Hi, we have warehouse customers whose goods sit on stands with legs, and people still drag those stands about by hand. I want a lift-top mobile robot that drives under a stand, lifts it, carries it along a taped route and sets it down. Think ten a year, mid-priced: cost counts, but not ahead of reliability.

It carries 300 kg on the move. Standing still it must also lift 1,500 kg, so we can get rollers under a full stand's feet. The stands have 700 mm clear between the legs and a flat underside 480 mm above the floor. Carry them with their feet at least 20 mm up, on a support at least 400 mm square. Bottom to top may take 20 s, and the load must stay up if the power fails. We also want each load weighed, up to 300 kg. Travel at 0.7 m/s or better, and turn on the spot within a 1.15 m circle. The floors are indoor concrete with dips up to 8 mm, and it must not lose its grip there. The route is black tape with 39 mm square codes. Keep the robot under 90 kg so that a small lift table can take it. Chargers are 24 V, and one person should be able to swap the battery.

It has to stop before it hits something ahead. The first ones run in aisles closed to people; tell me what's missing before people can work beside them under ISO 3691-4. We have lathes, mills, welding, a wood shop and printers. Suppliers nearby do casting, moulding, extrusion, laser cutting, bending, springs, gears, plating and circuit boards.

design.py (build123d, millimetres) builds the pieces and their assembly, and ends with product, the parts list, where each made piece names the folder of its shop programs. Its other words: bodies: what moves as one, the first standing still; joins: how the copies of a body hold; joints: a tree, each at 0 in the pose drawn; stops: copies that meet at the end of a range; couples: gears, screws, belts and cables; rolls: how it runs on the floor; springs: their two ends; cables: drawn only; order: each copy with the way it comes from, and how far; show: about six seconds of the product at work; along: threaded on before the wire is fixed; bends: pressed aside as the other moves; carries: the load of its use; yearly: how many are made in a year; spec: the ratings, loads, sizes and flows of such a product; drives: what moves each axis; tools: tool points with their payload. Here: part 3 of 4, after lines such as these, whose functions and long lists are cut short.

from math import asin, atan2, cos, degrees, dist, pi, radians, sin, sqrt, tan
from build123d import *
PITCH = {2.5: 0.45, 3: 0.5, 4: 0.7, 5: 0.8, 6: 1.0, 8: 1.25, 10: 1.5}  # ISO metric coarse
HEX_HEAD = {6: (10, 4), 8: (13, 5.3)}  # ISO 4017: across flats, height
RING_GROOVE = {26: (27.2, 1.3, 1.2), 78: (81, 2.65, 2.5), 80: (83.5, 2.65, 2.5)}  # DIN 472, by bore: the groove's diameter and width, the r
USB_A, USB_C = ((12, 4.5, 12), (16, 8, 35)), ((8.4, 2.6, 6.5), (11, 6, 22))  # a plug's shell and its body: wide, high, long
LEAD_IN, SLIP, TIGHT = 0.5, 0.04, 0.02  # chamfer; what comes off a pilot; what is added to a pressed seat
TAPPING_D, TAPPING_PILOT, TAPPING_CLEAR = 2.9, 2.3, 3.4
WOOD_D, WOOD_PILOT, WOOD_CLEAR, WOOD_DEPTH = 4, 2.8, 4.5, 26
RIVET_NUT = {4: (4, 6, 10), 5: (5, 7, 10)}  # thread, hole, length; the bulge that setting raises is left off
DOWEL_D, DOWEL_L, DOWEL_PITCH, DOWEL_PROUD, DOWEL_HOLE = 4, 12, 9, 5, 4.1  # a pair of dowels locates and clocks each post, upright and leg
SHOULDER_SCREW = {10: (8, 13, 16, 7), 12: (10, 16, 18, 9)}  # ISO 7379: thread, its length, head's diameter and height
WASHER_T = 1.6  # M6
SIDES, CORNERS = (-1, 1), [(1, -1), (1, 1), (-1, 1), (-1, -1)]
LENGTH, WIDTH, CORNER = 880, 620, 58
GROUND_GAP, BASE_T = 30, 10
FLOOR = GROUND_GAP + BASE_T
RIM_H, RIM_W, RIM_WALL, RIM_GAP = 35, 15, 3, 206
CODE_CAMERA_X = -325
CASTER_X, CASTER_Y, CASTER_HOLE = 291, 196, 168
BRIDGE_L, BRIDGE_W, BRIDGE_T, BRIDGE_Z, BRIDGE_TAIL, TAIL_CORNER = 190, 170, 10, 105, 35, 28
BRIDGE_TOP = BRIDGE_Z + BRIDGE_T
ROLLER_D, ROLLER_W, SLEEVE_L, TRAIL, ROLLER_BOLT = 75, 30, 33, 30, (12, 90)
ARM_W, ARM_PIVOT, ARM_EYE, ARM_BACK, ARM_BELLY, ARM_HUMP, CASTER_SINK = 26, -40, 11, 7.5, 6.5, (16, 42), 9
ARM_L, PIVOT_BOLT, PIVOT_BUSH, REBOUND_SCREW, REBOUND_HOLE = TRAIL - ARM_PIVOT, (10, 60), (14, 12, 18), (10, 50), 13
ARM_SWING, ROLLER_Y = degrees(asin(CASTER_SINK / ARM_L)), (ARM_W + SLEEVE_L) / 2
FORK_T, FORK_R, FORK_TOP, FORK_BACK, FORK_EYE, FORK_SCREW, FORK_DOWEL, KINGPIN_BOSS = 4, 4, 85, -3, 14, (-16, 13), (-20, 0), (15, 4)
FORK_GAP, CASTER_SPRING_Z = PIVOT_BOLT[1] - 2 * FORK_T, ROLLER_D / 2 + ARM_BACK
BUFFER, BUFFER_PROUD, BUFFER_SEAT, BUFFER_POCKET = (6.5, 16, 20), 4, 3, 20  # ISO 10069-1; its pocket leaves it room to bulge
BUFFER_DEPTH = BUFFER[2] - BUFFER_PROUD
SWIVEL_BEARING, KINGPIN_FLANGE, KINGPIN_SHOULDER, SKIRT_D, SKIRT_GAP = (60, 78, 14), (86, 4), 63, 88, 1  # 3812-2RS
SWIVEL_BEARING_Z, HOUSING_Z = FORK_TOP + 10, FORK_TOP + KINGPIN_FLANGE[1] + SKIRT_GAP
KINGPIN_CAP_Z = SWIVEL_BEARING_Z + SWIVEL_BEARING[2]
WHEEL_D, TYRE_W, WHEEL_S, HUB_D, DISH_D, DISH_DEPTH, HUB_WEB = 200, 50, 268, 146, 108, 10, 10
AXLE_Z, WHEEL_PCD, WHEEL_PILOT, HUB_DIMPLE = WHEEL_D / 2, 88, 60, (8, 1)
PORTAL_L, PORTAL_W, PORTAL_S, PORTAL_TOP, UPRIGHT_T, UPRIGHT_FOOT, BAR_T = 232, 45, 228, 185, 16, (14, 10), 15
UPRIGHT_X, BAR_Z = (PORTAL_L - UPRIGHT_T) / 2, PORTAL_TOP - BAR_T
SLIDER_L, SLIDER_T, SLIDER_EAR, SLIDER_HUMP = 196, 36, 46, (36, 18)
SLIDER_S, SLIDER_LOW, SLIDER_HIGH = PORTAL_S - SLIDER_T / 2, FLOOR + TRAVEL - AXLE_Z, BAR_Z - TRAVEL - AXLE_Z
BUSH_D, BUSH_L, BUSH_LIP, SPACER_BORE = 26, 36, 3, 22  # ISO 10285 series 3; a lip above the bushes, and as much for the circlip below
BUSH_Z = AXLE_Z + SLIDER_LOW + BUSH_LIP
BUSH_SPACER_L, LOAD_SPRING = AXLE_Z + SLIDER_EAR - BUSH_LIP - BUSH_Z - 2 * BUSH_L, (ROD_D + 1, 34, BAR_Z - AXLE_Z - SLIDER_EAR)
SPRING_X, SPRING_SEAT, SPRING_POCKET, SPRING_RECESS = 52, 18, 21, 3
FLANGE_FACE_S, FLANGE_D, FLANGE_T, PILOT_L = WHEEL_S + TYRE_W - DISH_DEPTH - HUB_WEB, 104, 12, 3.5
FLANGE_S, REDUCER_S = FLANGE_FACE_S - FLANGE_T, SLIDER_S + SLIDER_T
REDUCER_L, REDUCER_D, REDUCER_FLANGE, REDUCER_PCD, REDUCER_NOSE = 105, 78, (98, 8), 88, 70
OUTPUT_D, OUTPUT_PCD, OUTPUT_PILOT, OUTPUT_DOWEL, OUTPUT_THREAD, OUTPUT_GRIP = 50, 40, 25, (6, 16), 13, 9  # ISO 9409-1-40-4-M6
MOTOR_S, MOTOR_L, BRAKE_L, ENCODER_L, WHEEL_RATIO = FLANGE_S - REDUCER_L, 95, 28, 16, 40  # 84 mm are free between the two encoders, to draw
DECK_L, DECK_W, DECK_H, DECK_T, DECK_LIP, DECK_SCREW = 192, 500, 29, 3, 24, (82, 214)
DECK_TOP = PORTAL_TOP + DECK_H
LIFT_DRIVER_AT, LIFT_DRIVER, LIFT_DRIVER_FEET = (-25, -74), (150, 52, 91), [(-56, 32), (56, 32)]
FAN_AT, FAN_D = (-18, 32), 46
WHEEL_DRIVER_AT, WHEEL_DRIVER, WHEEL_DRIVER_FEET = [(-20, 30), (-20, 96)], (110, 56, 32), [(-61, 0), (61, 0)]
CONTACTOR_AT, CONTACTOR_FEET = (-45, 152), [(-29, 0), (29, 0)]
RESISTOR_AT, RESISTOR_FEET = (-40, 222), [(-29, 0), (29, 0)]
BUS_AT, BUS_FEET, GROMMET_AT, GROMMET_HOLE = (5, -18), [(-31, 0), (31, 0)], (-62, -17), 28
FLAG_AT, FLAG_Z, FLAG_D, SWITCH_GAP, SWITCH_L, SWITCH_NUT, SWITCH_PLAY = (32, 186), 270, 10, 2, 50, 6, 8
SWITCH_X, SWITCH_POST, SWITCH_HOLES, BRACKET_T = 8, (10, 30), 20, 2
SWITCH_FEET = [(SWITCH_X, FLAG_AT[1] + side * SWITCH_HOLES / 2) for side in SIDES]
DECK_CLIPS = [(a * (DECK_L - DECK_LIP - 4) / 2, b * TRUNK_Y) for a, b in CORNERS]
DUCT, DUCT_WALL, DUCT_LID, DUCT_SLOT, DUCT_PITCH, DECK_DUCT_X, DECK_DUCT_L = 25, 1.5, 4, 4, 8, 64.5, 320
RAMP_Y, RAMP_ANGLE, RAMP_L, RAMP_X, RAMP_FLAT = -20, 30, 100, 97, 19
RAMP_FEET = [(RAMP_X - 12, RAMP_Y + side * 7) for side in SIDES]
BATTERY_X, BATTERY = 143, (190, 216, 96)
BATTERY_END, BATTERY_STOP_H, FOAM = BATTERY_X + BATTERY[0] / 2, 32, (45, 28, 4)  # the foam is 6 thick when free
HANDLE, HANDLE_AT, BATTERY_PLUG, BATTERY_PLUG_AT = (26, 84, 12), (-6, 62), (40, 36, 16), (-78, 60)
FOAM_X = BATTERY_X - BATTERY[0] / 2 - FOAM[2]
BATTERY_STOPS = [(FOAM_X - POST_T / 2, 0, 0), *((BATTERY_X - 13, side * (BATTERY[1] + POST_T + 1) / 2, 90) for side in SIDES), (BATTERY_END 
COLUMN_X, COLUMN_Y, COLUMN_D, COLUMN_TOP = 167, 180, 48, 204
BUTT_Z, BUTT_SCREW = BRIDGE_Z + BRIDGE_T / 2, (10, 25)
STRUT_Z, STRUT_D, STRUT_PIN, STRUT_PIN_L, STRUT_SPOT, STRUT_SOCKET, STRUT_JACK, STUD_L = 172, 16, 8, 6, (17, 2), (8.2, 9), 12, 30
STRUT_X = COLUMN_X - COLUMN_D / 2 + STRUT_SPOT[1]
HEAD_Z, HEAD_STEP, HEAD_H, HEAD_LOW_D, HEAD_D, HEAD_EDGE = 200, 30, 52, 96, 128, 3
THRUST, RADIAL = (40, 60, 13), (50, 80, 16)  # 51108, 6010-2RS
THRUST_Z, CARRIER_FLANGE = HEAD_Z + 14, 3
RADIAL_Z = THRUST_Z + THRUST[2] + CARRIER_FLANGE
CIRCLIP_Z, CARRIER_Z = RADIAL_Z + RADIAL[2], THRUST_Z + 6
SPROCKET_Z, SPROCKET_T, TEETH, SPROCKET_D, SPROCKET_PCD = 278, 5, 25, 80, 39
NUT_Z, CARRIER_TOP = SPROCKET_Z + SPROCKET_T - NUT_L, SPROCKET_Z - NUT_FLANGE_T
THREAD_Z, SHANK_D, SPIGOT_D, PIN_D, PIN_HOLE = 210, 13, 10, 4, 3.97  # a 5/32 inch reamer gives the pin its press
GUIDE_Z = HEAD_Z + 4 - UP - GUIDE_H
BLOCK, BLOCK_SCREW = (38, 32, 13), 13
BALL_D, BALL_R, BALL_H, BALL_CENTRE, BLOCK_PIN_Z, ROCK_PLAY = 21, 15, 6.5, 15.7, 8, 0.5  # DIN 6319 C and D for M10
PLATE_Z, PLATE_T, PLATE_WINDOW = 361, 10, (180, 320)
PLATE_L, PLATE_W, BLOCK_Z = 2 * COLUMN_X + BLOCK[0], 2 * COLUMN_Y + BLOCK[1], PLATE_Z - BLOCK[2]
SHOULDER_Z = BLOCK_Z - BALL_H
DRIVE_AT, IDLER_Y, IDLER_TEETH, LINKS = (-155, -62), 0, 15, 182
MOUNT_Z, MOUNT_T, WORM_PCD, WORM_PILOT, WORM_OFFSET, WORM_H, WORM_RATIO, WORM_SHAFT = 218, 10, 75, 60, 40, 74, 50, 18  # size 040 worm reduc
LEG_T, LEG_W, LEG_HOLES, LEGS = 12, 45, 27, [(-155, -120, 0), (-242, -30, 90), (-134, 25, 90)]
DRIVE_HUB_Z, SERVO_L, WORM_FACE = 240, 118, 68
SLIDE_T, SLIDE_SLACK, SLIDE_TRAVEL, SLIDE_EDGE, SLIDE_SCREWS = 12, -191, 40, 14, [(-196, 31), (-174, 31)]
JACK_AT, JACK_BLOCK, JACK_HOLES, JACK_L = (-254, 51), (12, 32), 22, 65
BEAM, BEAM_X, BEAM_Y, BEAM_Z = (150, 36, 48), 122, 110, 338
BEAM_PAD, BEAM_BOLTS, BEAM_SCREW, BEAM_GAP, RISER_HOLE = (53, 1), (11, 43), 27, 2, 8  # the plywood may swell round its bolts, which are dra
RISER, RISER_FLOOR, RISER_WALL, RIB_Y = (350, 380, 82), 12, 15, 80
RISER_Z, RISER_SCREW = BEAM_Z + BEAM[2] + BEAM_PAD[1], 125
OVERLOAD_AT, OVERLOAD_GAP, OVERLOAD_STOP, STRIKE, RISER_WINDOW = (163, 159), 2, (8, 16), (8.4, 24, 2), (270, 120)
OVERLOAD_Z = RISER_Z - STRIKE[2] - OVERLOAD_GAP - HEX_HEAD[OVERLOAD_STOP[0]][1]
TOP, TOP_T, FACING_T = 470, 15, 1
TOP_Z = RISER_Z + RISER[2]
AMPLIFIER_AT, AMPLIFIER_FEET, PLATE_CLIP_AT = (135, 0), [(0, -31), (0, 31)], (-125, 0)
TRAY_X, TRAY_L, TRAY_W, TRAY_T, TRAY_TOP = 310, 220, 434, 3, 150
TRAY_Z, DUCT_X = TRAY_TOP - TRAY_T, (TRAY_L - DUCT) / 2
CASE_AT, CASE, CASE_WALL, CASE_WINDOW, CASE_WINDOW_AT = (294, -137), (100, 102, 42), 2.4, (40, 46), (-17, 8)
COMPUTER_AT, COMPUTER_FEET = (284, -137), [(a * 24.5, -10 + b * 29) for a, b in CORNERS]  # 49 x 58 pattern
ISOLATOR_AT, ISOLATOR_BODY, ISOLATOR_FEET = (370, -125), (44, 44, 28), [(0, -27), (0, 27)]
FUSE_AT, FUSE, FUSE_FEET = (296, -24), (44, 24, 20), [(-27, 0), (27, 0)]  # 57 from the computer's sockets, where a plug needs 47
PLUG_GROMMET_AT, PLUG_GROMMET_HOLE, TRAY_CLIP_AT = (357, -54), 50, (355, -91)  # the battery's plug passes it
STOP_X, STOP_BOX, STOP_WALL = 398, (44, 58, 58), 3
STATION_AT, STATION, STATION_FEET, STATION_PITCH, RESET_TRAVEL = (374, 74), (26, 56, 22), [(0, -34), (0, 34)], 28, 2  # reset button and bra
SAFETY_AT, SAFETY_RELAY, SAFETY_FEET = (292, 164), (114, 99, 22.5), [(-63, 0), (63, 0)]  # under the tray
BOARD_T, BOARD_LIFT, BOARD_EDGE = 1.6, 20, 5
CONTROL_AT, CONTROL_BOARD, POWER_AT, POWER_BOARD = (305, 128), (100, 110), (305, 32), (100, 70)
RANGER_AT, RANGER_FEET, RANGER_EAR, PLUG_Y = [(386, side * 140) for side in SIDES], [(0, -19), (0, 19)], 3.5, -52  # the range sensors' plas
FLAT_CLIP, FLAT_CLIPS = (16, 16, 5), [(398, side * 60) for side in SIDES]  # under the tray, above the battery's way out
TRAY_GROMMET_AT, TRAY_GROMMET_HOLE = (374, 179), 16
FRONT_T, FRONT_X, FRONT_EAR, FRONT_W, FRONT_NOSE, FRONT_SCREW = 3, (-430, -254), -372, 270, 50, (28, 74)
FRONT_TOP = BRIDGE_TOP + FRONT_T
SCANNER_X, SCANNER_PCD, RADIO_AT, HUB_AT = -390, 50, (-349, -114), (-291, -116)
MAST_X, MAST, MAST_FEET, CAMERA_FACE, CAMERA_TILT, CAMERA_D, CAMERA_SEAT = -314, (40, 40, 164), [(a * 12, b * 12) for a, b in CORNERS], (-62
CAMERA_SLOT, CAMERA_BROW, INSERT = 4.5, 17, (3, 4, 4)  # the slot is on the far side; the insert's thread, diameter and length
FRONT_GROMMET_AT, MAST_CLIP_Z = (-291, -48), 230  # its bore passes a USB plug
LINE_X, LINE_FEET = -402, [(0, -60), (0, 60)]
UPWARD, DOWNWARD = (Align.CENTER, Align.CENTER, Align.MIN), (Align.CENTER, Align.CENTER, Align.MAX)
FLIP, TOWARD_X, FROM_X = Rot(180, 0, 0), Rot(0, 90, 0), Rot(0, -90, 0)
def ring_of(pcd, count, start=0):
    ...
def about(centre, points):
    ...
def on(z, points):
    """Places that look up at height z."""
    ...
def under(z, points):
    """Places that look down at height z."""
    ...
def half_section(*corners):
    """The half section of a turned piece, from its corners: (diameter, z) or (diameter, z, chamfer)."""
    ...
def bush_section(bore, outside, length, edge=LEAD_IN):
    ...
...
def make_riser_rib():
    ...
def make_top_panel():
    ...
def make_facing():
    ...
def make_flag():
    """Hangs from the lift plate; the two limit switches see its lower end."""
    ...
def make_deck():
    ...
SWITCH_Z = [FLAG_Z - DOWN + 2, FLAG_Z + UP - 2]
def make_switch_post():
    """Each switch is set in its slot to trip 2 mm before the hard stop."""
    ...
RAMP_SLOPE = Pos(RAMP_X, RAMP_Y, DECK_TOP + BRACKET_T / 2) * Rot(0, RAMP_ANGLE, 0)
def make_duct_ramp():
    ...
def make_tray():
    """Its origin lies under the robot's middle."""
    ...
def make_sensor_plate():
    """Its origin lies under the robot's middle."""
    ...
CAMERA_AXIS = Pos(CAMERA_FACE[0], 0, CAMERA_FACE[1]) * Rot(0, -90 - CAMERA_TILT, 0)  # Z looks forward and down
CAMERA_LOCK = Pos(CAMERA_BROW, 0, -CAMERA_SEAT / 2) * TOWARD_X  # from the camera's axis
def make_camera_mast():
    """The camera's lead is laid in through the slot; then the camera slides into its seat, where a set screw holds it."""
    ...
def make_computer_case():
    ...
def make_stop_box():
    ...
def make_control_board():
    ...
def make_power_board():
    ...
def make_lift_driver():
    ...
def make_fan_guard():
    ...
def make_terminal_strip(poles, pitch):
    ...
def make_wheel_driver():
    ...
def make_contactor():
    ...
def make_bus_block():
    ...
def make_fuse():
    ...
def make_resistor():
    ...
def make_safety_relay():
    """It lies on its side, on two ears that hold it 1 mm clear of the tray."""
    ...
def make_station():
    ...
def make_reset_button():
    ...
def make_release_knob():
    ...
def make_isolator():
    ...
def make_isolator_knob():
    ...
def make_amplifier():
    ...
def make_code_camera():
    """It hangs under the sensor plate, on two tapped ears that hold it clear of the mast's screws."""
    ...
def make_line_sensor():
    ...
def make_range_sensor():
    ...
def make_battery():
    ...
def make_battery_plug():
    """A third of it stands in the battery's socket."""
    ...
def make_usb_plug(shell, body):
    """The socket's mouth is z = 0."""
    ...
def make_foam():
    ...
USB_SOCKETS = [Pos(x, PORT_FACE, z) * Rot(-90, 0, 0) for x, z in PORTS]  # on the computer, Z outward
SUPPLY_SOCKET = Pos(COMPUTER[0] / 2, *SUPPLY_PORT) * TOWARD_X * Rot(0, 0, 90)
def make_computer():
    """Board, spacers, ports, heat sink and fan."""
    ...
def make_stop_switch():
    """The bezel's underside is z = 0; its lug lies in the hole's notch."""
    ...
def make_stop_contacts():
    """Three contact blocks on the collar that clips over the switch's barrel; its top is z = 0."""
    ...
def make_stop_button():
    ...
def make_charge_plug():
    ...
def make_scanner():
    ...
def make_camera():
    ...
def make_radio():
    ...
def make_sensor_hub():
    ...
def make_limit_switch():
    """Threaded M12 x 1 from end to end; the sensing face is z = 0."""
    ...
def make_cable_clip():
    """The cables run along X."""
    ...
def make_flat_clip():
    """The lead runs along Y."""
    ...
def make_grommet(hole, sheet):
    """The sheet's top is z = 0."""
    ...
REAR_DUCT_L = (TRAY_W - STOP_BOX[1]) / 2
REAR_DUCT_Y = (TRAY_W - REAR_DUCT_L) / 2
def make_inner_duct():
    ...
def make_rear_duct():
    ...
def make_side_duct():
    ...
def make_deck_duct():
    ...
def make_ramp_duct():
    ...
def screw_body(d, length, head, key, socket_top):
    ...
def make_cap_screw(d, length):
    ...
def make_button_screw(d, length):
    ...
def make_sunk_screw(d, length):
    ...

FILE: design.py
def make_insert(thread, d, length):
    with BuildPart() as insert:
        Cylinder(d / 2, length, align=DOWNWARD)
        Hole(thread / 2)
    return insert.part


def make_set_screw(d, length):
    return screw_body(d, length, [(d, 0, 0.6), (0, 0)], d / 2, 0)


def make_hex_screw(d, length):
    flats, high = HEX_HEAD[d]
    with BuildPart() as screw:
        revolve(half_section((0, -length), (d, -length, 0.6), (d, 0), (0, 0)), Axis.Z)
        with BuildSketch():
            RegularPolygon(flats / 2, 6, major_radius=False)
        extrude(amount=high)
    return screw.part


def make_shoulder_screw(d, length):
    thread, run, head, high = SHOULDER_SCREW[d]
    return screw_body(thread, length + run, [(thread, -length), (d - SLIP, -length, 0.3), (d - SLIP, 0), (head, 0), (head, high, 0.8), (0, high)], d / 2, high)


def make_thumb_screw(d, length):
    with BuildPart() as screw:
        revolve(half_section((0, -length), (d, -length, 0.5), (d, 0), (2 * d, 0), (2 * d, 1.5 * d), (4 * d, 1.5 * d, 0.4), (4 * d, 2.4 * d, 0.4), (0, 2.4 * d)), Axis.Z)
    return screw.part


def make_stud(d, length):
    with BuildPart() as stud:
        revolve(half_section((0, -length), (d, -length, 0.6), (d, 0, 0.6), (0, 0)), Axis.Z)
    return stud.part


def pointed_screw(d, length, point, head):
    with BuildPart() as screw:
        revolve(half_section((0, -length), (0.1 * d, -length), (d, point - length), *head), Axis.Z)
    return screw.part


def make_wood_screw():
    return pointed_screw(WOOD_D, 35, 4.8, [(WOOD_D, -WOOD_D / 2), (2 * WOOD_D, 0), (0, 0)])


def make_tapping_screw():
    return pointed_screw(TAPPING_D, 13, 2.3, [(TAPPING_D, 0), (5.5, 0), (5.5, 2.4, 1), (0, 2.4)])


def make_nut(d, flats, height, collar=0):
    with BuildPart() as nut:
        with BuildSketch():
            RegularPolygon(flats / 2, 6, major_radius=False)
        extrude(amount=height)
        if collar:
            Cylinder(flats / 2 - 0.8, height + collar, align=UPWARD)
        Hole(d / 2)
    return nut.part


def make_ring(bore, outside, width, edge=0.3):
    with BuildPart() as ring:
        revolve(bush_section(bore, outside, width, edge), Axis.Z)
    return ring.part


def make_inner_ring(bore, outside, width):
    return make_ring(bore, bore + 0.32 * (outside - bore), width, LEAD_IN)


def make_outer_ring(bore, outside, width):
    return make_ring(bore + 0.32 * (outside - bore) + 0.06, outside, width, LEAD_IN)


def make_circlip(bore):
    """DIN 472, as it lies in its groove."""
    groove, _, thick = RING_GROOVE[bore]
    wide, eye = 1 + groove / 18, 0.5 + groove / 28
    with BuildPart() as clip:
        with BuildSketch():
            Circle(groove / 2 - 0.05)
            with Locations((wide / 5, 0)):
                Circle(groove / 2 - wide, mode=Mode.SUBTRACT)
            with Locations((bore / 2, 0)):
                Rectangle(bore / 4, bore / 5, mode=Mode.SUBTRACT)
            with Locations(*(ring_of(groove - 2.4 * eye, 1, side * 18)[0] for side in SIDES)):
                Circle(eye)
                Circle(0.4 * eye, mode=Mode.SUBTRACT)
        extrude(amount=thick)
    return clip.part


def make_pin(d, length):
    with BuildPart() as pin:
        revolve(half_section((0, 0), (d, 0, 0.4), (d, length, 0.4), (0, length)), Axis.Z)
    return pin.part


# ---------------------------------------------------------------- places
HALVES = [Rot(0, 0, 0), Rot(0, 0, 180)]
AXLES = [half * Pos(0, 0, AXLE_Z) * Rot(90, 0, 0) for half in HALVES]  # left, then right; Z outward, Y up
SWIVELS = on(0, CASTERS)
ARMS = [swivel * Pos(ARM_PIVOT, 0, ROLLER_D / 2) for swivel in SWIVELS]
PIVOTS, CASTER_AXLES = ([swivel * Pos(x, 0, ROLLER_D / 2) * Rot(90, 0, 0) for swivel in SWIVELS] for x in (ARM_PIVOT, TRAIL))  # Z toward -Y
ROLLERS = [axle * Pos(0, 0, side * ROLLER_Y) for axle in CASTER_AXLES for side in (1, -1)]
BATTERY_STOP_PLACES = [Pos(x, y, FLOOR) * Rot(0, 0, turn) for x, y, turn in BATTERY_STOPS]
RESET_AT, RELEASE_AT = about(STATION_AT, ring_of(STATION_PITCH, 2, -90))
JACKS = on(0, COLUMNS)
JACKS_OUTWARD = [jack * HALVES[a < 0] for jack, (a, _) in zip(JACKS, CORNERS)]
NUTS = [column * Rot(0, 0, turn) for column, turn in zip(JACKS, WHEEL_TURNS[:3] + WHEEL_TURNS[5:])]
DRIVE, IDLER = Pos(*DRIVE_AT) * Rot(0, 0, WHEEL_TURNS[4]), Pos(*IDLER_AT) * Rot(0, 0, WHEEL_TURNS[3])
SERVO = Pos(*DRIVE_AT, MOUNT_Z) * WORM_INPUT
BEAMS = [Pos(a * BEAM_X, b * BEAM_Y, BEAM_Z) * Rot(0, 0, 90 - 90 * a) for a, b in CORNERS]
RIM_Z, RIM_X, RIM_Y = FLOOR + RIM_H / 2, (LENGTH - RIM_W) / 2, (WIDTH - RIM_W) / 2
CAMERA = Pos(MAST_X, 0, FRONT_TOP) * CAMERA_AXIS
*USB_PLUGS, SUPPLY_PLUG = (Pos(*COMPUTER_AT, TRAY_TOP) * socket for socket in (*USB_SOCKETS, SUPPLY_SOCKET))
SWITCHES = [Pos(SWITCH_X, FLAG_AT[1], z) * TOWARD_X for z in SWITCH_Z]
SWITCH_FACE = FLAG_AT[0] - FLAG_D / 2 - SWITCH_GAP
STOP_TOP, BOARD_Z, ALONG_Y = TRAY_TOP + STOP_BOX[2], TRAY_TOP + BOARD_LIFT, Rot(0, 0, 90)


def at(frames, z, points=((0, 0),), turn=Rot(0, 0, 0)):
    """The same places in each of several frames."""
    return [frame * Pos(x, y, z) * turn for frame in frames for x, y in points]


def copies(piece, places):
    return [place * piece for place in places]


if __name__ == "__main__":
    sprocket, wood_screw, tapping_screw, dowel = make_sprocket(), make_wood_screw(), make_tapping_screw(), make_pin(DOWEL_D, DOWEL_L)

    sunk_6x25, sunk_8x20, button_4x8, button_4x12, cap_6x20 = make_sunk_screw(6, 25), make_sunk_screw(8, 20), make_button_screw(4, 8), make_button_screw(4, 12), make_cap_screw(6, 20)
    lock_nut, rivet_nut, clip, ball_bush = make_nut(8, 13, 6.8, 2.4), make_ring(*RIVET_NUT[4]), make_cable_clip(), make_ball_bush()
    assembly = Compound(children=[
        Pos(0, 0, GROUND_GAP) * make_base_plate(),  # Base plate-1
        *copies(make_side_rail_a(), at(HALVES, RIM_Z, [(RIM_GAP / 2, -RIM_Y)])),  # Side rail A
        *copies(make_side_rail_b(), at(HALVES, RIM_Z, [(RIM_GAP / 2 + SIDE_RAIL_L, RIM_Y)], Rot(0, 0, 180))),  # Side rail B
        Pos(-RIM_X, END_RAIL_L / 2, RIM_Z) * Rot(0, 0, -90) * make_end_rail(),  # End rail-1
        Pos(RIM_X, -END_RAIL_L / 2, RIM_Z) * ALONG_Y * make_gate_rail(),  # Gate rail-1
        *copies(make_cap_screw(4, 12), on(FLOOR + RIM_WALL, GATE_SCREWS)),  # Gate screw
        *copies(make_corner_rail(), [half * place for half in HALVES for place in (Pos(RIM_GAP / 2 + SIDE_RAIL_L, -RIM_Y, RIM_Z) * Rot(0, 0, 45), Pos(RIM_X, END_RAIL_L / 2, RIM_Z) * Rot(0, 0, 135))]),  # Corner rail
        *copies(make_ring(*RIVET_NUT[5]), on(FLOOR, RIM_SCREWS)),  # Rim nut
        *copies(make_sunk_screw(5, 20), under(GROUND_GAP, RIM_SCREWS)),  # Rim screw
        *copies(dowel, on(FLOOR + DOWEL_PROUD - DOWEL_L, BASE_DOWELS)),  # Base dowel

        *copies(make_post(), at(SWIVELS, FLOOR, POSTS)),  # Post
        *copies(make_rear_caster_plate(), at(SWIVELS[:2], BRIDGE_Z)),  # Rear caster plate
        *copies(make_front_caster_plate(), [SWIVELS[2] * Pos(0, 0, BRIDGE_Z) * HALVES[1], SWIVELS[3] * Pos(0, 0, BRIDGE_Z)]),  # Front caster plate
        *copies(make_cap_screw(6, 85), at(SWIVELS, BRIDGE_TOP, POST_SCREWS)),  # Post screw
        *copies(make_swivel_housing(), at(SWIVELS, HOUSING_Z)),  # Swivel housing
        *copies(make_outer_ring(*SWIVEL_BEARING), at(SWIVELS, SWIVEL_BEARING_Z)),  # Swivel outer ring
        *copies(make_inner_ring(*SWIVEL_BEARING), at(SWIVELS, SWIVEL_BEARING_Z)),  # Swivel inner ring
        *copies(make_circlip(SWIVEL_BEARING[1]), at(SWIVELS, SWIVEL_BEARING_Z, turn=FLIP)),  # Swivel circlip
        *copies(make_kingpin(), at(SWIVELS, FORK_TOP)),  # Kingpin
        *copies(make_kingpin_cap(), at(SWIVELS, KINGPIN_CAP_Z)),  # Kingpin cap
        *copies(make_button_screw(8, 12), at(SWIVELS, KINGPIN_CAP_Z + KINGPIN_CAP_T)),  # Kingpin screw
        *copies(make_fork(), at(SWIVELS, FORK_TOP)),  # Fork
        *copies(dowel, at(SWIVELS, FORK_TOP - FORK_T, [FORK_DOWEL])),  # Fork dowel
        *copies(make_button_screw(6, 16), at(SWIVELS, FORK_TOP - FORK_T, FORK_SCREWS, FLIP)),  # Fork screw
        *copies(make_caster_arm(), ARMS),  # Caster arm
        *copies(make_ring(*BUFFER), at([arm * HUMP_TOP for arm in ARMS], -BUFFER_DEPTH)),  # Caster buffer
        *copies(make_pivot_bush(), [pivot * turn * Pos(0, 0, ARM_W / 2) for pivot in PIVOTS for turn in (HALVES[0], FLIP)]),  # Pivot bush
        *copies(make_shoulder_screw(*PIVOT_BOLT), at(PIVOTS, PIVOT_BOLT[1] / 2)),  # Pivot bolt
        *copies(lock_nut, at(PIVOTS, -PIVOT_BOLT[1] / 2, turn=FLIP)),  # Pivot nut
        *copies(make_caster_spring(), at(SWIVELS, CASTER_SPRING_Z)),  # Caster spring
        *copies(make_shoulder_screw(*REBOUND_SCREW), at(SWIVELS, FORK_TOP - KINGPIN_BOSS[1] - REBOUND_SCREW[1], turn=FLIP)),  # Rebound screw
        *copies(make_caster_wheel(), ROLLERS),  # Caster wheel
        *copies(make_caster_sleeve(), ROLLERS),  # Caster sleeve
        *copies(make_shoulder_screw(*ROLLER_BOLT), at(CASTER_AXLES, ARM_W / 2 + SLEEVE_L)),  # Caster bolt
        *copies(make_nut(10, 16, 8.4, 3), at(CASTER_AXLES, -ARM_W / 2 - SLEEVE_L, turn=FLIP)),  # Caster nut

        *copies(make_upright(), [Pos(x, y, FLOOR) * HALVES[x < 0] for x, y in UPRIGHTS]),  # Upright
        *copies(cap_6x20, on(FLOOR + UPRIGHT_FOOT[1], FOOT_SCREWS)),  # Upright screw
        *copies(make_top_bar(), at(HALVES, BAR_Z, [(0, -PORTAL_S)])),  # Top bar
        *copies(make_cap_screw(6, 25), on(PORTAL_TOP - 6.5, PORTAL_SCREWS)),  # Top bar screw
        *copies(make_guide_rod(), on(FLOOR, RODS)),  # Guide rod
        *copies(make_spring(), on(AXLE_Z + SPRING_SEAT, SPRINGS)),  # Spring
        *copies(make_ring(*LOAD_SPRING, 2), on(AXLE_Z + SLIDER_EAR, RODS)),  # Load spring
        *copies(make_slider(), at(AXLES, SLIDER_S)),  # Slider
        *copies(ball_bush, on(BUSH_Z + BUSH_L + BUSH_SPACER_L, RODS)),  # Upper bush
        *copies(make_bush_spacer(), on(BUSH_Z + BUSH_L, RODS)),  # Bush spacer
        *copies(ball_bush, on(BUSH_Z, RODS)),  # Lower bush
        *copies(make_circlip(BUSH_D), under(BUSH_Z, RODS)),  # Bush circlip
        *copies(make_wheel_reducer(), at(AXLES, REDUCER_S)),  # Wheel reducer
        *copies(make_wheel_reducer_output(), at(AXLES, REDUCER_S)),  # Wheel reducer output
        *copies(make_reducer_input(), at(AXLES, MOTOR_S)),  # Wheel reducer input
        *copies(make_cap_screw(5, 20), at(AXLES, REDUCER_S + REDUCER_FLANGE[1], REDUCER_SCREWS)),  # Reducer screw
        *copies(make_wheel_motor(), at(AXLES, MOTOR_S)),  # Wheel motor
        *copies(make_wheel_rotor(), at(AXLES, MOTOR_S)),  # Wheel rotor
        *copies(make_wheel_brake(), at(AXLES, MOTOR_S - MOTOR_L - BRAKE_L)),  # Wheel brake
        *copies(make_wheel_encoder(), at(AXLES, MOTOR_S - MOTOR_L - BRAKE_L - ENCODER_L)),  # Wheel encoder
        *copies(make_cap_screw(4, 16), at(AXLES, MOTOR_S - 8, MOTOR_SCREWS, FLIP)),  # Wheel motor screw
        *copies(make_wheel_flange(), at(AXLES, FLANGE_S)),  # Wheel flange
        *copies(make_pin(*OUTPUT_DOWEL), at(AXLES, FLANGE_S - 6, [OUTPUT_PIN])),  # Flange dowel
        *copies(cap_6x20, at(AXLES, FLANGE_S + OUTPUT_GRIP, OUTPUT_SCREWS)),  # Flange screw
        *copies(make_wheel_hub(), at(AXLES, WHEEL_S)),  # Wheel hub
        *copies(make_tyre(), at(AXLES, WHEEL_S)),  # Tyre
        *copies(cap_6x20, at(AXLES, FLANGE_FACE_S + HUB_WEB, ring_of(WHEEL_PCD, 6, 45))),  # Wheel screw

        *copies(make_column(), at(JACKS_OUTWARD, FLOOR)),  # Column
        *copies(make_set_screw(*BUTT_SCREW), at(JACKS_OUTWARD, BUTT_Z, [(CASTER_X - BRIDGE_L / 2 - COLUMN_X - BUTT_SCREW[1], 0)], FROM_X)),  # Column set screw
        *copies(make_strut(), at(HALVES, STRUT_Z, [(-STRUT_X, -COLUMN_Y)], TOWARD_X)),  # Strut
        *copies(make_stud(8, STUD_L), at(HALVES, STRUT_Z, [(STRUT_X + STRUT_PIN_L, -COLUMN_Y)], TOWARD_X)),  # Strut stud
        *copies(lock_nut, at(HALVES, STRUT_Z, [(STRUT_X, -COLUMN_Y)], FROM_X)),  # Strut nut
        *copies(sunk_6x25, at(JACKS, GROUND_GAP, COLUMN_SCREWS, FLIP)),  # Column screw
        *copies(make_head(), at(JACKS, HEAD_Z)),  # Head
        *copies(make_cap_screw(5, 16), at(JACKS, THRUST_Z - 5.5, COLUMN_SCREWS)),  # Head screw
        *copies(make_ring(THRUST[0] + 2, THRUST[1], 5, LEAD_IN), at(JACKS, THRUST_Z)),  # Thrust housing washer
        *copies(make_ring(THRUST[0], THRUST[1] - 0.4, THRUST[2] - 5, LEAD_IN), at(JACKS, THRUST_Z + 5)),  # Thrust shaft washer
        *copies(make_outer_ring(*RADIAL), at(JACKS, RADIAL_Z)),  # Head outer ring
        *copies(make_inner_ring(*RADIAL), at(JACKS, RADIAL_Z)),  # Head inner ring
        *copies(make_circlip(RADIAL[1]), at(JACKS, CIRCLIP_Z)),  # Circlip
        *copies(make_nut_carrier(), at(NUTS, CARRIER_Z)),  # Nut carrier
        *copies(make_lift_nut(), at(NUTS, NUT_Z)),  # Lift nut
        *copies(sprocket, at(NUTS, SPROCKET_Z)),  # Sprocket
        *copies(make_button_screw(5, 20), at(NUTS, SPROCKET_Z + SPROCKET_T, SPROCKET_SCREWS)),  # Sprocket screw
        *copies(make_lift_screw(), at(JACKS, THREAD_Z)),  # Lift screw
        *copies(make_screw_guide(), at(JACKS, GUIDE_Z)),  # Screw guide
        *copies(sunk_8x20, at(JACKS, GUIDE_Z, turn=FLIP)),  # Guide screw
        *copies(make_screw_block(), at(JACKS, BLOCK_Z)),  # Screw block
        *copies(make_ball_seat(), at(JACKS, SHOULDER_Z)),  # Ball seat
        *copies(make_ball_washer(), at(JACKS, SHOULDER_Z)),  # Ball washer
        *copies(make_pin(PIN_D, BLOCK[1]), at(JACKS, BLOCK_Z + BLOCK_PIN_Z, [(0, BLOCK[1] / 2)], Rot(90, 0, 0))),  # Block pin
        Pos(0, 0, SPROCKET_Z + SPROCKET_T / 2) * make_chain(),  # Chain-1

        *copies(make_motor_leg(), [Pos(x, y, FLOOR) * Rot(0, 0, turn) for x, y, turn in LEGS]),  # Motor leg
        *copies(sunk_6x25, under(GROUND_GAP, LEG_SCREWS) + on(SLIDE_Z, LEG_SCREWS)),  # Leg screw
        Pos(0, 0, MOUNT_Z) * make_motor_plate(),  # Motor plate-1
        Pos(*DRIVE_AT, MOUNT_Z) * make_worm_reducer(),  # Worm reducer-1
        DRIVE * Pos(0, 0, MOUNT_Z) * make_worm_output(),  # Worm output-1
        SERVO * make_worm(),  # Worm-1
        *copies(cap_6x20, on(SLIDE_Z, about(DRIVE_AT, WORM_SCREWS))),  # Worm reducer screw
        SERVO * make_lift_motor(),  # Lift motor-1
        SERVO * make_lift_rotor(),  # Lift rotor-1
        *copies(make_cap_screw(4, 16), at([SERVO], -8, MOTOR_SCREWS, FLIP)),  # Lift motor screw
        DRIVE * Pos(0, 0, DRIVE_HUB_Z) * make_drive_hub(),  # Drive hub-1
        DRIVE * Pos(0, 0, SPROCKET_Z) * sprocket,  # Drive sprocket-1
        *copies(make_button_screw(5, 12), at([DRIVE], SPROCKET_Z + SPROCKET_T, SPROCKET_SCREWS)),  # Drive sprocket screw
        DRIVE * Pos(0, 0, SPROCKET_Z + SPROCKET_T) * make_end_washer(),  # End washer-1
        DRIVE * Pos(0, 0, SPROCKET_Z + SPROCKET_T + END_WASHER_T) * make_sunk_screw(6, 16),  # End screw-1
        Pos(*IDLER_AT, SLIDE_Z) * make_idler_slide(),  # Idler slide-1
        Pos(*JACK_AT, SLIDE_Z) * make_jack_block(),  # Jack block-1
        *copies(make_cap_screw(5, 20), on(STUD_Z, about(JACK_AT, JACK_SCREWS))),  # Jack block screw
        Pos(JACK_AT[0] - JACK_BLOCK[0] / 2, JACK_AT[1], SLIDE_Z + SLIDE_T / 2) * FROM_X * Rot(0, 0, 90) * make_hex_screw(6, JACK_L),  # Jack screw-1
        *copies(make_ring(6.4, 12, WASHER_T, 0.1), on(STUD_Z, SLIDE_SCREWS)),  # Slide washer
        *copies(make_cap_screw(6, 25), on(STUD_Z + WASHER_T, SLIDE_SCREWS)),  # Slide screw
        Pos(*IDLER_AT, STUD_Z) * make_idler_stud(),  # Idler stud-1
        Pos(*IDLER_AT, SLIDE_Z) * FLIP * sunk_8x20,  # Stud screw-1
        IDLER * Pos(0, 0, IDLER_Z + IDLER_W / 2) * make_idler(),  # Idler-1
        Pos(*IDLER_AT, IDLER_Z) * make_ring(10, 16.94, IDLER_W, LEAD_IN),  # Idler inner ring-1
        Pos(*IDLER_AT, IDLER_Z + IDLER_W) * make_cap_screw(10, 20),  # Idler screw-1

        Pos(0, 0, PLATE_Z) * make_lift_plate(),  # Lift plate-1
        *copies(make_cap_screw(5, 20), on(PLATE_Z + PLATE_T, BLOCK_SCREWS + [FLAG_AT])),  # Plate screw
        Pos(*FLAG_AT, FLAG_Z) * make_flag(),  # Flag-1
        *copies(make_hex_screw(*OVERLOAD_STOP), on(OVERLOAD_Z, OVERLOAD_STOPS)),  # Overload stop
        *copies(make_nut(8, 13, 4), on(PLATE_Z + PLATE_T, OVERLOAD_STOPS)),  # Overload stop nut
        *copies(make_ring(*STRIKE, 0.1), under(RISER_Z, OVERLOAD_STOPS)),  # Strike washer
        Pos(*PLATE_CLIP_AT, PLATE_Z) * FLIP * clip,  # Plate clip-1
        *copies(make_load_beam(), BEAMS),  # Load beam
        *copies(make_cap_screw(8, 20), under(BEAM_Z + 12, BEAM_BOLT_HOLES)),  # Beam bolt
        Pos(*AMPLIFIER_AT, PLATE_Z) * FLIP * make_amplifier(),  # Amplifier-1
        *copies(button_4x8, under(PLATE_Z - FOOT_T, about(AMPLIFIER_AT, AMPLIFIER_FEET))),  # Amplifier screw
        Pos(0, 0, RISER_Z) * make_riser_floor(),  # Riser floor-1
        *copies(make_riser_side(), at(HALVES, RISER_Z + RISER_FLOOR, [(0, -WALL_Y)])),  # Riser side
        *copies(make_riser_end(), at(HALVES, RISER_Z + RISER_FLOOR, [(WALL_X, 0)], ALONG_Y)),  # Riser end
        *copies(make_riser_rib(), at(HALVES, RISER_Z + RISER_FLOOR, [(0, -RIB_Y)])),  # Riser rib
        *copies(wood_screw, under(RISER_Z, WALL_SCREWS + RIB_SCREWS)),  # Floor screw
        *copies(make_ring(6.4, 18, WASHER_T, 0.1), on(RISER_Z + RISER_FLOOR, RISER_BOLTS)),  # Riser washer
        *copies(make_cap_screw(6, 25), on(RISER_Z + RISER_FLOOR + WASHER_T, RISER_BOLTS)),  # Riser bolt
        Pos(0, 0, TOP_Z) * make_top_panel(),  # Top panel-1
        *copies(wood_screw, on(TOP_Z + TOP_T, WALL_SCREWS)),  # Top screw
        Pos(0, 0, TOP_Z + TOP_T) * make_facing(),  # Facing-1

        Pos(BATTERY_X, 0, FLOOR) * make_battery(),  # Battery-1
        Pos(BATTERY_END, BATTERY_PLUG_AT[0], FLOOR + BATTERY_PLUG_AT[1]) * make_battery_plug(),  # Battery plug-1
        Pos(FOAM_X, 0, FLOOR + BATTERY_STOP_H / 2) * TOWARD_X * ALONG_Y * make_foam(),  # Battery foam-1
        *copies(make_battery_stop(), BATTERY_STOP_PLACES),  # Battery stop
        *copies(make_cap_screw(4, 40), on(FLOOR + BATTERY_STOP_H, BATTERY_STOP_SCREWS[:-2])),  # Battery stop screw
        *copies(make_thumb_screw(4, 40), on(FLOOR + BATTERY_STOP_H, BATTERY_STOP_SCREWS[-2:])),  # Thumb screw
        Pos(0, 0, PORTAL_TOP) * make_deck(),  # Deck-1
        *copies(make_cap_screw(4, 10), on(PORTAL_TOP + DECK_T, DECK_SCREWS)),  # Deck screw
        Pos(*GROMMET_AT, DECK_TOP) * make_grommet(GROMMET_HOLE, DECK_T),  # Grommet-1
        Pos(*LIFT_DRIVER_AT, DECK_TOP) * make_lift_driver(),  # Lift driver-1
        Pos(*LIFT_DRIVER_AT, DECK_TOP) * Pos(FAN_AT[0], -LIFT_DRIVER[1] / 2, FAN_AT[1]) * Rot(90, 0, 0) * make_fan_guard(),  # Fan guard-1
        Pos(*LIFT_DRIVER_AT, DECK_TOP) * Pos(12, -14, LIFT_DRIVER[2]) * make_terminal_strip(9, 7.62),  # Terminal strip-1
        Pos(*LIFT_DRIVER_AT, DECK_TOP) * Pos(-48, -14, LIFT_DRIVER[2]) * make_terminal_strip(5, 8.25),  # Power strip-1
        *copies(make_wheel_driver(), on(DECK_TOP, WHEEL_DRIVER_AT)),  # Wheel driver
        Pos(*CONTACTOR_AT, DECK_TOP) * make_contactor(),  # Contactor-1
        Pos(*BUS_AT, DECK_TOP) * make_bus_block(),  # Bus block-1
        Pos(*RESISTOR_AT, DECK_TOP) * make_resistor(),  # Precharge resistor-1
        *copies(rivet_nut, under(DECK_TOP, DECK_UNIT_SCREWS + RAMP_FEET)),  # Deck nut
        *copies(button_4x12, on(DECK_TOP + FOOT_T, DECK_UNIT_SCREWS) + on(DECK_TOP + BRACKET_T, RAMP_FEET)),  # Deck unit screw
        *copies(clip, under(PORTAL_TOP, DECK_CLIPS)),  # Deck clip
        Pos(SWITCH_X, FLAG_AT[1], DECK_TOP) * make_switch_post(),  # Switch post-1
        *copies(make_cap_screw(4, 10), under(DECK_TOP - DECK_T, SWITCH_FEET)),  # Switch post screw
        *copies(make_limit_switch(), at(SWITCHES, SWITCH_FACE - SWITCH_X)),  # Limit switch
        *copies(make_nut(12, 18, SWITCH_NUT), at(SWITCHES, SWITCH_POST[0] / 2) + at(SWITCHES, -SWITCH_POST[0] / 2, turn=FLIP)),  # Switch nut
        Pos(RAMP_X, RAMP_Y, DECK_TOP) * make_duct_ramp(),  # Duct ramp-1
        RAMP_SLOPE * Pos(RAMP_L / 2 + 1, 0, BRACKET_T / 2) * make_ramp_duct(),  # Ramp duct-1
        Pos(DECK_DUCT_X, 0, DECK_TOP) * ALONG_Y * make_deck_duct(),  # Deck duct-1

        *copies(make_tray_leg(), on(BRIDGE_TOP, TRAY_LEGS)),  # Tray leg
        *copies(dowel, on(BRIDGE_TOP + DOWEL_PROUD - DOWEL_L, TRAY_DOWELS)),  # Tray dowel
        Pos(0, 0, TRAY_Z) * make_tray(),  # Tray-1
        *copies(make_cap_screw(4, 45), on(TRAY_TOP, TRAY_SCREWS)),  # Tray screw
        Pos(*TRAY_GROMMET_AT, TRAY_TOP) * make_grommet(TRAY_GROMMET_HOLE, TRAY_T),  # Tray grommet-1
        Pos(*PLUG_GROMMET_AT, TRAY_TOP) * make_grommet(PLUG_GROMMET_HOLE, TRAY_T),  # Plug grommet-1
        Pos(*TRAY_CLIP_AT, TRAY_TOP) * ALONG_Y * clip,  # Tray clip-1
        *copies(make_flat_clip(), under(TRAY_Z, FLAT_CLIPS)),  # Flat clip
        Pos(TRAY_X - DUCT_X, 0, TRAY_TOP) * ALONG_Y * make_inner_duct(),  # Inner duct-1
        *copies(make_rear_duct(), [Pos(TRAY_X + DUCT_X, side * REAR_DUCT_Y, TRAY_TOP) * Rot(0, 0, side * 90) for side in SIDES]),  # Rear duct

        *copies(make_side_duct(), on(TRAY_TOP, [(TRAY_X, side * (TRAY_W - DUCT) / 2) for side in SIDES])),  # Side duct
        Pos(*COMPUTER_AT, TRAY_TOP) * make_computer(),  # Computer-1
        *copies(make_cap_screw(2.5, 10), on(TRAY_TOP + 6.6, about(COMPUTER_AT, COMPUTER_FEET))),  # Computer screw
        *copies(make_usb_plug(*USB_A), USB_PLUGS),  # USB plug
        SUPPLY_PLUG * make_usb_plug(*USB_C),  # Supply plug-1
        Pos(*CASE_AT, TRAY_TOP) * make_computer_case(),  # Computer case-1
        Pos(STOP_X, 0, TRAY_TOP) * make_stop_box(),  # Stop box-1
        *copies(tapping_screw, under(TRAY_Z, BOX_SCREWS)),  # Box screw
        Pos(STOP_X, 0, STOP_TOP) * make_stop_switch(),  # Stop switch-1
        Pos(STOP_X, 0, STOP_TOP) * make_stop_button(),  # Stop button-1
        Pos(STOP_X, 0, STOP_TOP - STOP_WALL) * FLIP * make_ring(22, 28, 6),  # Stop ring-1
        Pos(STOP_X, 0, STOP_TOP - 10) * make_stop_contacts(),  # Stop contacts-1
        Pos(*SAFETY_AT, TRAY_Z) * FLIP * make_safety_relay(),  # Safety relay-1
        Pos(*STATION_AT, TRAY_TOP) * make_station(),  # Control station-1
        Pos(*RESET_AT, TRAY_TOP + STATION[2]) * make_reset_button(),  # Reset button-1
        Pos(*RELEASE_AT, TRAY_TOP + STATION[2]) * make_release_knob(),  # Release knob-1
        Pos(*ISOLATOR_AT, TRAY_TOP) * make_isolator(),  # Isolator-1
        Pos(*ISOLATOR_AT, TRAY_TOP + ISOLATOR_BODY[2]) * make_isolator_knob(),  # Isolator knob-1
        Pos(*FUSE_AT, TRAY_TOP) * make_fuse(),  # Fuse-1
        *copies(make_range_sensor(), under(TRAY_Z, RANGER_AT)),  # Range sensor
        *copies(make_button_screw(4, 6), under(TRAY_Z - RANGER_EAR, RANGER_SCREWS)),  # Range sensor screw
        *copies(rivet_nut, under(TRAY_TOP, TRAY_UNIT_SCREWS) + on(TRAY_Z, UNDER_TRAY_SCREWS)),  # Tray nut
        *copies(button_4x12, on(TRAY_TOP + FOOT_T, TRAY_UNIT_SCREWS) + under(TRAY_Z - FOOT_T, UNDER_TRAY_SCREWS)),  # Tray unit screw
        Pos(TRAY_X + TRAY_L / 2, PLUG_Y, TRAY_TOP + DUCT / 2) * make_charge_plug(),  # Charge plug-1
        *copies(make_ring(3.2, 7, BOARD_LIFT), on(TRAY_TOP, BOARD_SCREWS)),  # Board spacer
        Pos(*CONTROL_AT, BOARD_Z) * make_control_board(),  # Control board-1
        Pos(*POWER_AT, BOARD_Z) * make_power_board(),  # Power board-1
        *copies(make_cap_screw(3, 25), on(BOARD_Z + BOARD_T, BOARD_SCREWS)),  # Board screw

        Pos(0, 0, BRIDGE_TOP) * make_sensor_plate(),  # Sensor plate-1
        *copies(button_4x8, on(FRONT_TOP, FRONT_SCREWS)),  # Sensor plate screw
        Pos(*FRONT_GROMMET_AT, FRONT_TOP) * make_grommet(GROMMET_HOLE, FRONT_T),  # Front grommet-1
        Pos(MAST_X + MAST[0] / 2, 0, MAST_CLIP_Z) * TOWARD_X * clip,  # Mast clip-1
        Pos(SCANNER_X, 0, FRONT_TOP) * make_scanner(),  # Scanner-1
        *copies(make_button_screw(3, 8), under(BRIDGE_TOP, about((SCANNER_X, 0), SCANNER_SCREWS))),  # Scanner screw
        Pos(MAST_X, 0, FRONT_TOP) * make_camera_mast(),  # Camera mast-1
        *copies(tapping_screw, under(BRIDGE_TOP, about((MAST_X, 0), MAST_FEET))),  # Mast screw
        CAMERA * make_camera(),  # Camera-1
        CAMERA * Pos(0, 0, 16) * make_ring(CAMERA_D, CAMERA_D + 5, 16, 1),  # Focus ring-1
        CAMERA * CAMERA_LOCK * make_insert(*INSERT),  # Mast insert-1
        CAMERA * CAMERA_LOCK * make_set_screw(INSERT[0], CAMERA_BROW - CAMERA_D / 2),  # Camera screw-1
        Pos(*RADIO_AT, FRONT_TOP) * make_radio(),  # Radio-1
        Pos(*HUB_AT, FRONT_TOP) * make_sensor_hub(),  # Sensor hub-1
        Pos(CODE_CAMERA_X, 0, BRIDGE_TOP) * make_code_camera(),  # Code camera-1
        Pos(LINE_X, 0, GROUND_GAP) * FLIP * make_line_sensor(),  # Line sensor-1
        *copies(button_4x8, on(FRONT_TOP, CODE_SCREWS) + under(GROUND_GAP - FOOT_T, about((LINE_X, 0), LINE_FEET))),  # Sensor screw
    ])


# ---------------------------------------------------------------- the product
def made(folder, material, finish, **more):
    return {"folder": folder, "material": material, "finish": finish, **more}


def bought(name, finish, grams, material="steel", **more):
    return {"bought": name, "finish": finish, "grams": grams, "material": material, **more}


def female(d, points, start, end):
    return [{"male": False, "d": d, "pitch": PITCH[d], "from": [x, y, start], "to": [x, y, end]} for x, y in points]


def male(d, start, end):
    return [{"male": True, "d": d, "pitch": PITCH[d], "from": [0, 0, start], "to": [0, 0, end]}]


def shoulder_screw(size, grams):
    (d, length), (thread, run) = size, SHOULDER_SCREW[size[0]][:2]
    return bought(f"shoulder screw ISO 7379 {d} x {length}, M{thread}", "blackened steel", grams, threads=male(thread, -length, -length - run))


def all_of(name, count, first=1):
    return [f"{name}-{k}" for k in range(first, first + count)]


def share(k, *names):
    """The copies that belong to the k-th of several like units; (name, count) where a unit has more than one."""
    return [c for n in names for c in (all_of(n[0], n[1], k * n[1] + 1) if isinstance(n, tuple) else [f"{n}-{k + 1}"])]


def put(what, way=None, travel=None, **more):
    return {"put": [what] if isinstance(what, str) else what, **({"from": list(way), "travel": travel} if way else {}), **more}


def group(name, *steps):
    return {"group": name, "steps": list(steps)}


ABOVE, BELOW, HANDS, WHERE = (0, 0, 1), (0, 0, -1), ("left", "right"), ("rear left", "rear right", "front right", "front left")
ALU, SHEET, C45, BRONZE, PLY = "aluminium 6061-T6", "aluminium 5052-H32", "steel C45", "phosphor bronze", "plywood"
BRIGHT, BLACK, BROWN, CARTON, GREY = "aluminium", "black plastic", "#7d5f40 plastic", "#ad8a52 paint", "#a3adb0 plastic"
WHEEL_MOTOR = "brushless motor 24 V 240 W 3000 rpm, frame 60, with spring-applied brake 1 N m 12 V 6 W and encoder"
PLANETARY = "planetary wheel gearbox 40:1, two stages, for frame 60, flange output ISO 9409-1-40, 40 N m (64 peak), 2300 N radial"
LIFT_MOTOR, WORM_BOX = "servo motor 24 V 400 W 3000 rpm, frame 60, with encoder", "worm reducer 50:1, size 040, with single output shaft 18"
LIFT_AMP, DUCTING = "servo driver 24 V, 20 A at most (fixed current limit), with safe torque off and fan 24 V 1.5 W", "slotted wiring duct 25 x 25 with lid, self-adhesive"
STOP_UNIT, ISOLATOR, LINE_CAMERA = "emergency stop button 22 mm, latching", "battery isolator switch 48 V 100 A", "barrel camera 18 mm with its lead, USB 5 V 1 W"
ROLLER = "cast polyurethane wheel 75 x 30 with ball bearings, 180 kg rolling, 400 kg standing"
STATION_UNIT = "control station with reset button and spring-return brake release switch (two changeover contacts 24 V 3 A)"
SWIVEL = "sealed double-row angular contact ball bearing 3812-2RS, 60 x 78 x 14, 19 kN standing"
WORM_END, SERVO_AXIS = DRIVE_AT[1] + WORM_FACE, (DRIVE_AT[0] - WORM_OFFSET, MOUNT_Z - WORM_H / 2)

pieces = {
    "Base plate": made("base_plate", ALU, BRIGHT),
    **{name: made(name.lower().replace(" ", "_"), "aluminium 6063-T6", BRIGHT) for name in ("Side rail A", "Side rail B", "End rail", "Gate rail", "Corner rail")},
    **{name: made(name.lower().replace(" ", "_"), ALU, BRIGHT) for name in (
        "Post", "Rear caster plate", "Front caster plate", "Swivel housing", "Kingpin", "Kingpin cap", "Upright", "Top bar", "Slider", "Bush spacer", "Caster arm", "Wheel flange", "Column", "Head", "Screw block",
        "Motor leg", "Motor plate", "Idler slide", "Jack block", "Lift plate", "Battery stop", "Tray leg", "Strut", "Switch post")},
    **{name: made(name.lower().replace(" ", "_"), SHEET, BRIGHT) for name in ("Deck", "Duct ramp", "Tray", "Sensor plate")},
    **{name: made(name.lower().replace(" ", "_"), C45, "steel") for name in ("End washer", "Nut carrier", "Drive hub", "Idler stud", "Flag")},
    **{name: made(name.lower().replace(" ", "_"), BRONZE, "bronze") for name in ("Lift nut", "Screw guide")},
    **{name: made(name.lower().replace(" ", "_"), PLY, CARTON) for name in ("Riser floor", "Riser side", "Riser end", "Riser rib")},
    "Fork": made("fork", "mild steel S235", "zinc steel"),
    "Pivot bush": made("pivot_bush", "acetal (POM)", BLACK),
    "Caster spring": made("caster_spring", "spring steel", "steel"),
    "Guide rod": made("guide_rod", "hardened shaft steel", "steel"),
    "Lift screw": made("lift_screw", "alloy steel 42CrMo4", "steel"),
    "Spring": made("spring", "spring steel", "steel"),
    "Wheel hub": made("wheel_hub", ALU, "white paint"),
    "Sprocket": made("sprocket", C45, "blackened steel"),
    "Drive sprocket": made("drive_sprocket", C45, "steel"),
    "Top panel": made("top_panel", PLY, "white paint"),
    "Facing": made("facing", "rubber NBR", "black rubber"),
    "Computer case": made("computer_case", "PETG", BROWN),
    "Camera mast": made("camera_mast", "PETG", BROWN),
    "Stop box": made("stop_box", "PETG", BLACK),
    "Control board": made("control_board", "FR4", "green"),
    "Power board": made("power_board", "FR4", "green"),

    **{name: {"bought": size, "finish": "blackened steel"} for name, size in {
        "Rim screw": "ISO10642 M5x20", "Gate screw": "ISO4762 M4x12", "Post screw": "ISO4762 M6x85", "Fork screw": "ISO7380 M6x16", "Upright screw": "ISO4762 M6x20", "Flange screw": "ISO4762 M6x20",
        "Top bar screw": "ISO4762 M6x25", "Reducer screw": "ISO4762 M5x20", "Wheel motor screw": "ISO4762 M4x16", "End screw": "ISO10642 M6x16", "Wheel screw": "ISO4762 M6x20",
        "Jack block screw": "ISO4762 M5x20", "Jack screw": f"ISO4017 M6x{JACK_L}", "Camera screw": "ISO4026 M3x8",
        "Column screw": "ISO10642 M6x25", "Head screw": "ISO4762 M5x16", "Guide screw": "ISO10642 M8x20", "Leg screw": "ISO10642 M6x25", "Worm reducer screw": "ISO4762 M6x20",
        "Lift motor screw": "ISO4762 M4x16", "Slide screw": "ISO4762 M6x25", "Stud screw": "ISO10642 M8x20", "Idler screw": "ISO4762 M10x20", "Plate screw": "ISO4762 M5x20",
        "Beam bolt": "ISO4762 M8x20", "Riser bolt": "ISO4762 M6x25", "Tray screw": "ISO4762 M4x45", "Battery stop screw": "ISO4762 M4x40",
        "Computer screw": "ISO4762 M2.5x10", "Board screw": "ISO4762 M3x25", "Overload stop": "ISO4017 M8x16", "Overload stop nut": "ISO4035 M8", "Column set screw": "ISO4026 M10x25", "Switch post screw": "ISO4762 M4x10"}.items()},
    **{name: {"bought": size} for name, size in {
        "Kingpin screw": "ISO7380 M8x12", "Caster nut": "ISO7040 M10", "Pivot nut": "ISO7040 M8", "Sprocket screw": "ISO7380 M5x20", "Drive sprocket screw": "ISO7380 M5x12", 
        "Slide washer": "ISO7089 M6", "Strut stud": "ROD M8x30", "Strut nut": "ISO7040 M8", "Floor screw": "WOOD 4x35", "Top screw": "WOOD 4x35", "Deck screw": "ISO4762 M4x10",
        "Switch nut": "ISO4035 M12x1", "Box screw": "TAPPING 2.9x13", "Mast screw": "TAPPING 2.9x13", "Scanner screw": "ISO7380 M3x8", "Range sensor screw": "ISO7380 M4x6", "Mast insert": "INSERT M3x4",
        **dict.fromkeys(("Amplifier screw", "Sensor plate screw", "Sensor screw"), "ISO7380 M4x8"), **dict.fromkeys(("Deck unit screw", "Tray unit screw"), "ISO7380 M4x12"),
        **dict.fromkeys(("Base dowel", "Tray dowel", "Fork dowel"), "ISO2338 4x12"), "Flange dowel": "ISO2338 6x16"}.items()},
    "Caster bolt": shoulder_screw(ROLLER_BOLT, 100),
    "Pivot bolt": shoulder_screw(PIVOT_BOLT, 50),
    "Rebound screw": shoulder_screw(REBOUND_SCREW, 44),
    "Thumb screw": bought("knurled thumb screw M4 x 40", "zinc steel", 11, threads=male(4, 0, -40)),
    "Rim nut": bought("rivet nut M5, flush head, knurled", "zinc steel", 2, threads=female(5, [(0, 0)], 0, RIVET_NUT[5][2])),
    **dict.fromkeys(("Deck nut", "Tray nut"), bought("rivet nut M4, flush head, knurled", "zinc steel", 1, threads=female(4, [(0, 0)], 0, RIVET_NUT[4][2]))),
    "Riser washer": bought("large washer ISO 7093 M6", "zinc steel", 3),
    "Strike washer": bought("large washer ISO 7093 M8", "blackened steel", 6),
    "Block pin": bought("hardened dowel pin ISO 8734 4 x 32", "steel", 3),
    "Ball seat": bought("conical seat DIN 6319 D 12", "blackened steel", 6),
    "Ball washer": bought("spherical washer DIN 6319 C 10.5", "blackened steel", 6),
    **dict.fromkeys(("Deck clip", "Plate clip", "Mast clip", "Tray clip"), bought("cable tie on a self-adhesive mount", BLACK, 1, "PA6")),
    "Flat clip": bought("flat cable clip, self-adhesive", BLACK, 1, "PA6"),
    "Battery foam": bought("EPDM foam sheet 6 thick, self-adhesive", "black rubber", 15, "foam"),
    "Tray grommet": bought("rubber grommet 16", "black rubber", 1, "rubber"),
    "Plug grommet": bought("rubber grommet 50", "black rubber", 6, "rubber"),
    "Swivel outer ring": bought(SWIVEL, "steel", 95),
    "Swivel inner ring": bought(SWIVEL, "steel", 55),
    "Swivel circlip": bought("circlip DIN 472 78 x 2.5", "blackened steel", 20, "spring steel", flexible=True),
    "Caster buffer": bought("polyurethane spring ISO 10069-1 16 x 6.5 x 20, 90 Shore A, 280 N/mm", "#b3261e rubber", 4, "rubber"),
    "Thrust housing washer": bought("thrust ball bearing 51108", "steel", 45),
    "Thrust shaft washer": bought("thrust ball bearing 51108", "steel", 75),
    "Head outer ring": bought("ball bearing 6010-2RS", "blackened steel", 180),
    "Head inner ring": bought("ball bearing 6010-2RS", "steel", 80),
    "Circlip": bought("circlip DIN 472 80 x 2.5", "blackened steel", 22, "spring steel", flexible=True),
    **dict.fromkeys(("Upper bush", "Lower bush"), bought("self-aligning linear ball bush with steel load plates, 16 x 26 x 36, sealed, 2200 N running, 2400 N standing", "steel", 30)),
    "Bush circlip": bought("circlip DIN 472 26 x 1.2", "blackened steel", 2, "spring steel", flexible=True),
    "Load spring": bought("cellular polyurethane spring 34 x 17 x 24, 60 N/mm", "black rubber", 10, "foam"),
    "Caster wheel": bought(ROLLER, "#b3261e plastic", 170, "polyurethane"),
    "Caster sleeve": bought(ROLLER, "steel", 25),
    "Tyre": bought("solid rubber tyre 200 x 50, bore 146", "#34383a rubber", 830, "rubber"),
    "Wheel reducer": bought(PLANETARY, "steel", 1450, threads=female(4, MOTOR_SCREWS, MOTOR_S - REDUCER_S, MOTOR_S - REDUCER_S + 12)),
    "Wheel reducer output": bought(PLANETARY, "steel", 300, threads=female(6, OUTPUT_SCREWS, NOSE_L, NOSE_L - OUTPUT_THREAD)),
    "Wheel reducer input": bought(PLANETARY, "steel", 150),
    "Wheel motor": bought(WHEEL_MOTOR, "black paint", 900, "aluminium"),
    "Wheel rotor": bought(WHEEL_MOTOR, "steel", 330),
    "Wheel brake": bought(WHEEL_MOTOR, "blackened steel", 320),
    "Wheel encoder": bought(WHEEL_MOTOR, BLACK, 50, "ABS"),
    "Worm reducer": bought(WORM_BOX, "dark grey paint", 1400, "aluminium", threads=female(6, WORM_SCREWS, 0, -12) + [
        {"male": False, "d": 4, "pitch": PITCH[4], "from": [x - WORM_OFFSET, WORM_FACE, z - WORM_H / 2], "to": [x - WORM_OFFSET, WORM_FACE - 12, z - WORM_H / 2]} for x, z in MOTOR_SCREWS]),
    "Worm output": bought(WORM_BOX, "steel", 750, threads=female(6, [(0, 0)], SPROCKET_Z + SPROCKET_T - MOUNT_Z - 0.5, SPROCKET_Z + SPROCKET_T - MOUNT_Z - 16.5)),
    "Worm": bought(WORM_BOX, "steel", 300),
    "Lift motor": bought(LIFT_MOTOR, "black paint", 1000, "aluminium"),
    "Lift rotor": bought(LIFT_MOTOR, "steel", 350),
    "Chain": bought(f"roller chain 06B-1, {LINKS} links", "blackened steel", 700),
    "Idler": bought("idler sprocket 06B, 15 teeth, with ball bearing, bore 10", "blackened steel", 60),
    "Idler inner ring": bought("idler sprocket 06B, 15 teeth, with ball bearing, bore 10", "steel", 10),
    "Load beam": bought("folded-beam load cell 500 kg, 2 mV/V, 150 x 36 x 48, with cable", BRIGHT, 540, "aluminium", threads=female(6, [(BEAM_SCREW, 0)], RISER_Z - BEAM_Z, PLATE_Z + PLATE_T + BEAM_GAP - BEAM_Z)),
    "Amplifier": bought("load cell amplifier, four channels, 5 V 0.3 W", BLACK, 45, "ABS"),
    "Battery": bought("LiFePO4 battery 24 V 20 Ah with BMS protection and thermistor, 60 A, 100 A for 10 s, with handle, socket and 70 A fuse in a covered holder", "#1c2a94 plastic", 6430, "PVC"),
    "Battery plug": bought("keyed two-pole battery plug 120 A", "dark grey plastic", 45, "PC"),
    **dict.fromkeys(("Grommet", "Front grommet"), bought("rubber grommet 28", "black rubber", 3, "rubber")),
    "Lift driver": bought(LIFT_AMP, "black paint", 650, "aluminium"),
    "Fan guard": bought(LIFT_AMP, "chrome", 8),
    "Terminal strip": bought(LIFT_AMP, "#2f8f4a plastic", 15, "PA6"),
    "Power strip": bought(LIFT_AMP, BLACK, 12, "PA6"),
    "Wheel driver": bought("brushless motor driver 24 V 30 A peak with safe torque off and RS-485", "black paint", 230, "aluminium"),
    "Contactor": bought("DC contactor 100 A with mirror contact, coil 12 V 3 W", BLACK, 190, "PA6"),
    "Precharge resistor": bought("aluminium-clad resistor 10 ohm 25 W", BRIGHT, 16, "aluminium"),
    "Safety relay": bought("configurable safety relay, four two-channel inputs with cross-fault detection, muting input, monitored reset, three make contacts 6 A, 12 V 2 W", "#f2c811 plastic", 185, "PA6"),
    "Control station": bought(STATION_UNIT, BLACK, 40, "PA6"),
    **dict.fromkeys(("Reset button", "Release knob"), bought(STATION_UNIT, BLACK, 2, "PA6")),
    "Bus block": bought("distribution block, two poles, 100 A", "dark grey plastic", 70, "PA6"),
    "Limit switch": bought("inductive proximity switch M12 x 50, range 4 mm, 24 V 0.2 W", "chrome", 25, "brass", threads=[{"male": True, "d": 12, "pitch": 1, "from": [0, 0, 0], "to": [0, 0, -SWITCH_L]}]),
    **{name: bought(DUCTING, GREY, round(0.16 * length), "PVC") for name, length in (("Ramp duct", RAMP_L), ("Deck duct", DECK_DUCT_L), ("Inner duct", TRAY_W), ("Rear duct", REAR_DUCT_L), ("Side duct", TRAY_L - 2 * DUCT))},
    "Computer": bought("single-board computer 5 V 12 W with heat sink and fan", BLACK, 110, "FR4"),
    "USB plug": bought("USB-A plug, moulded on its lead", BLACK, 8, "PVC"),
    "Supply plug": bought("USB-C plug 5 V 3 A, moulded on its lead", BLACK, 4, "PVC"),
    "Stop switch": bought(STOP_UNIT, BLACK, 20, "PA6", threads=[{"male": True, "d": 22, "pitch": 1, "from": [0, 0, 0], "to": [0, 0, -10]}]),
    "Stop contacts": bought("clip-on collar with three break contact blocks 24 V 6 A", BLACK, 40, "PA6"),
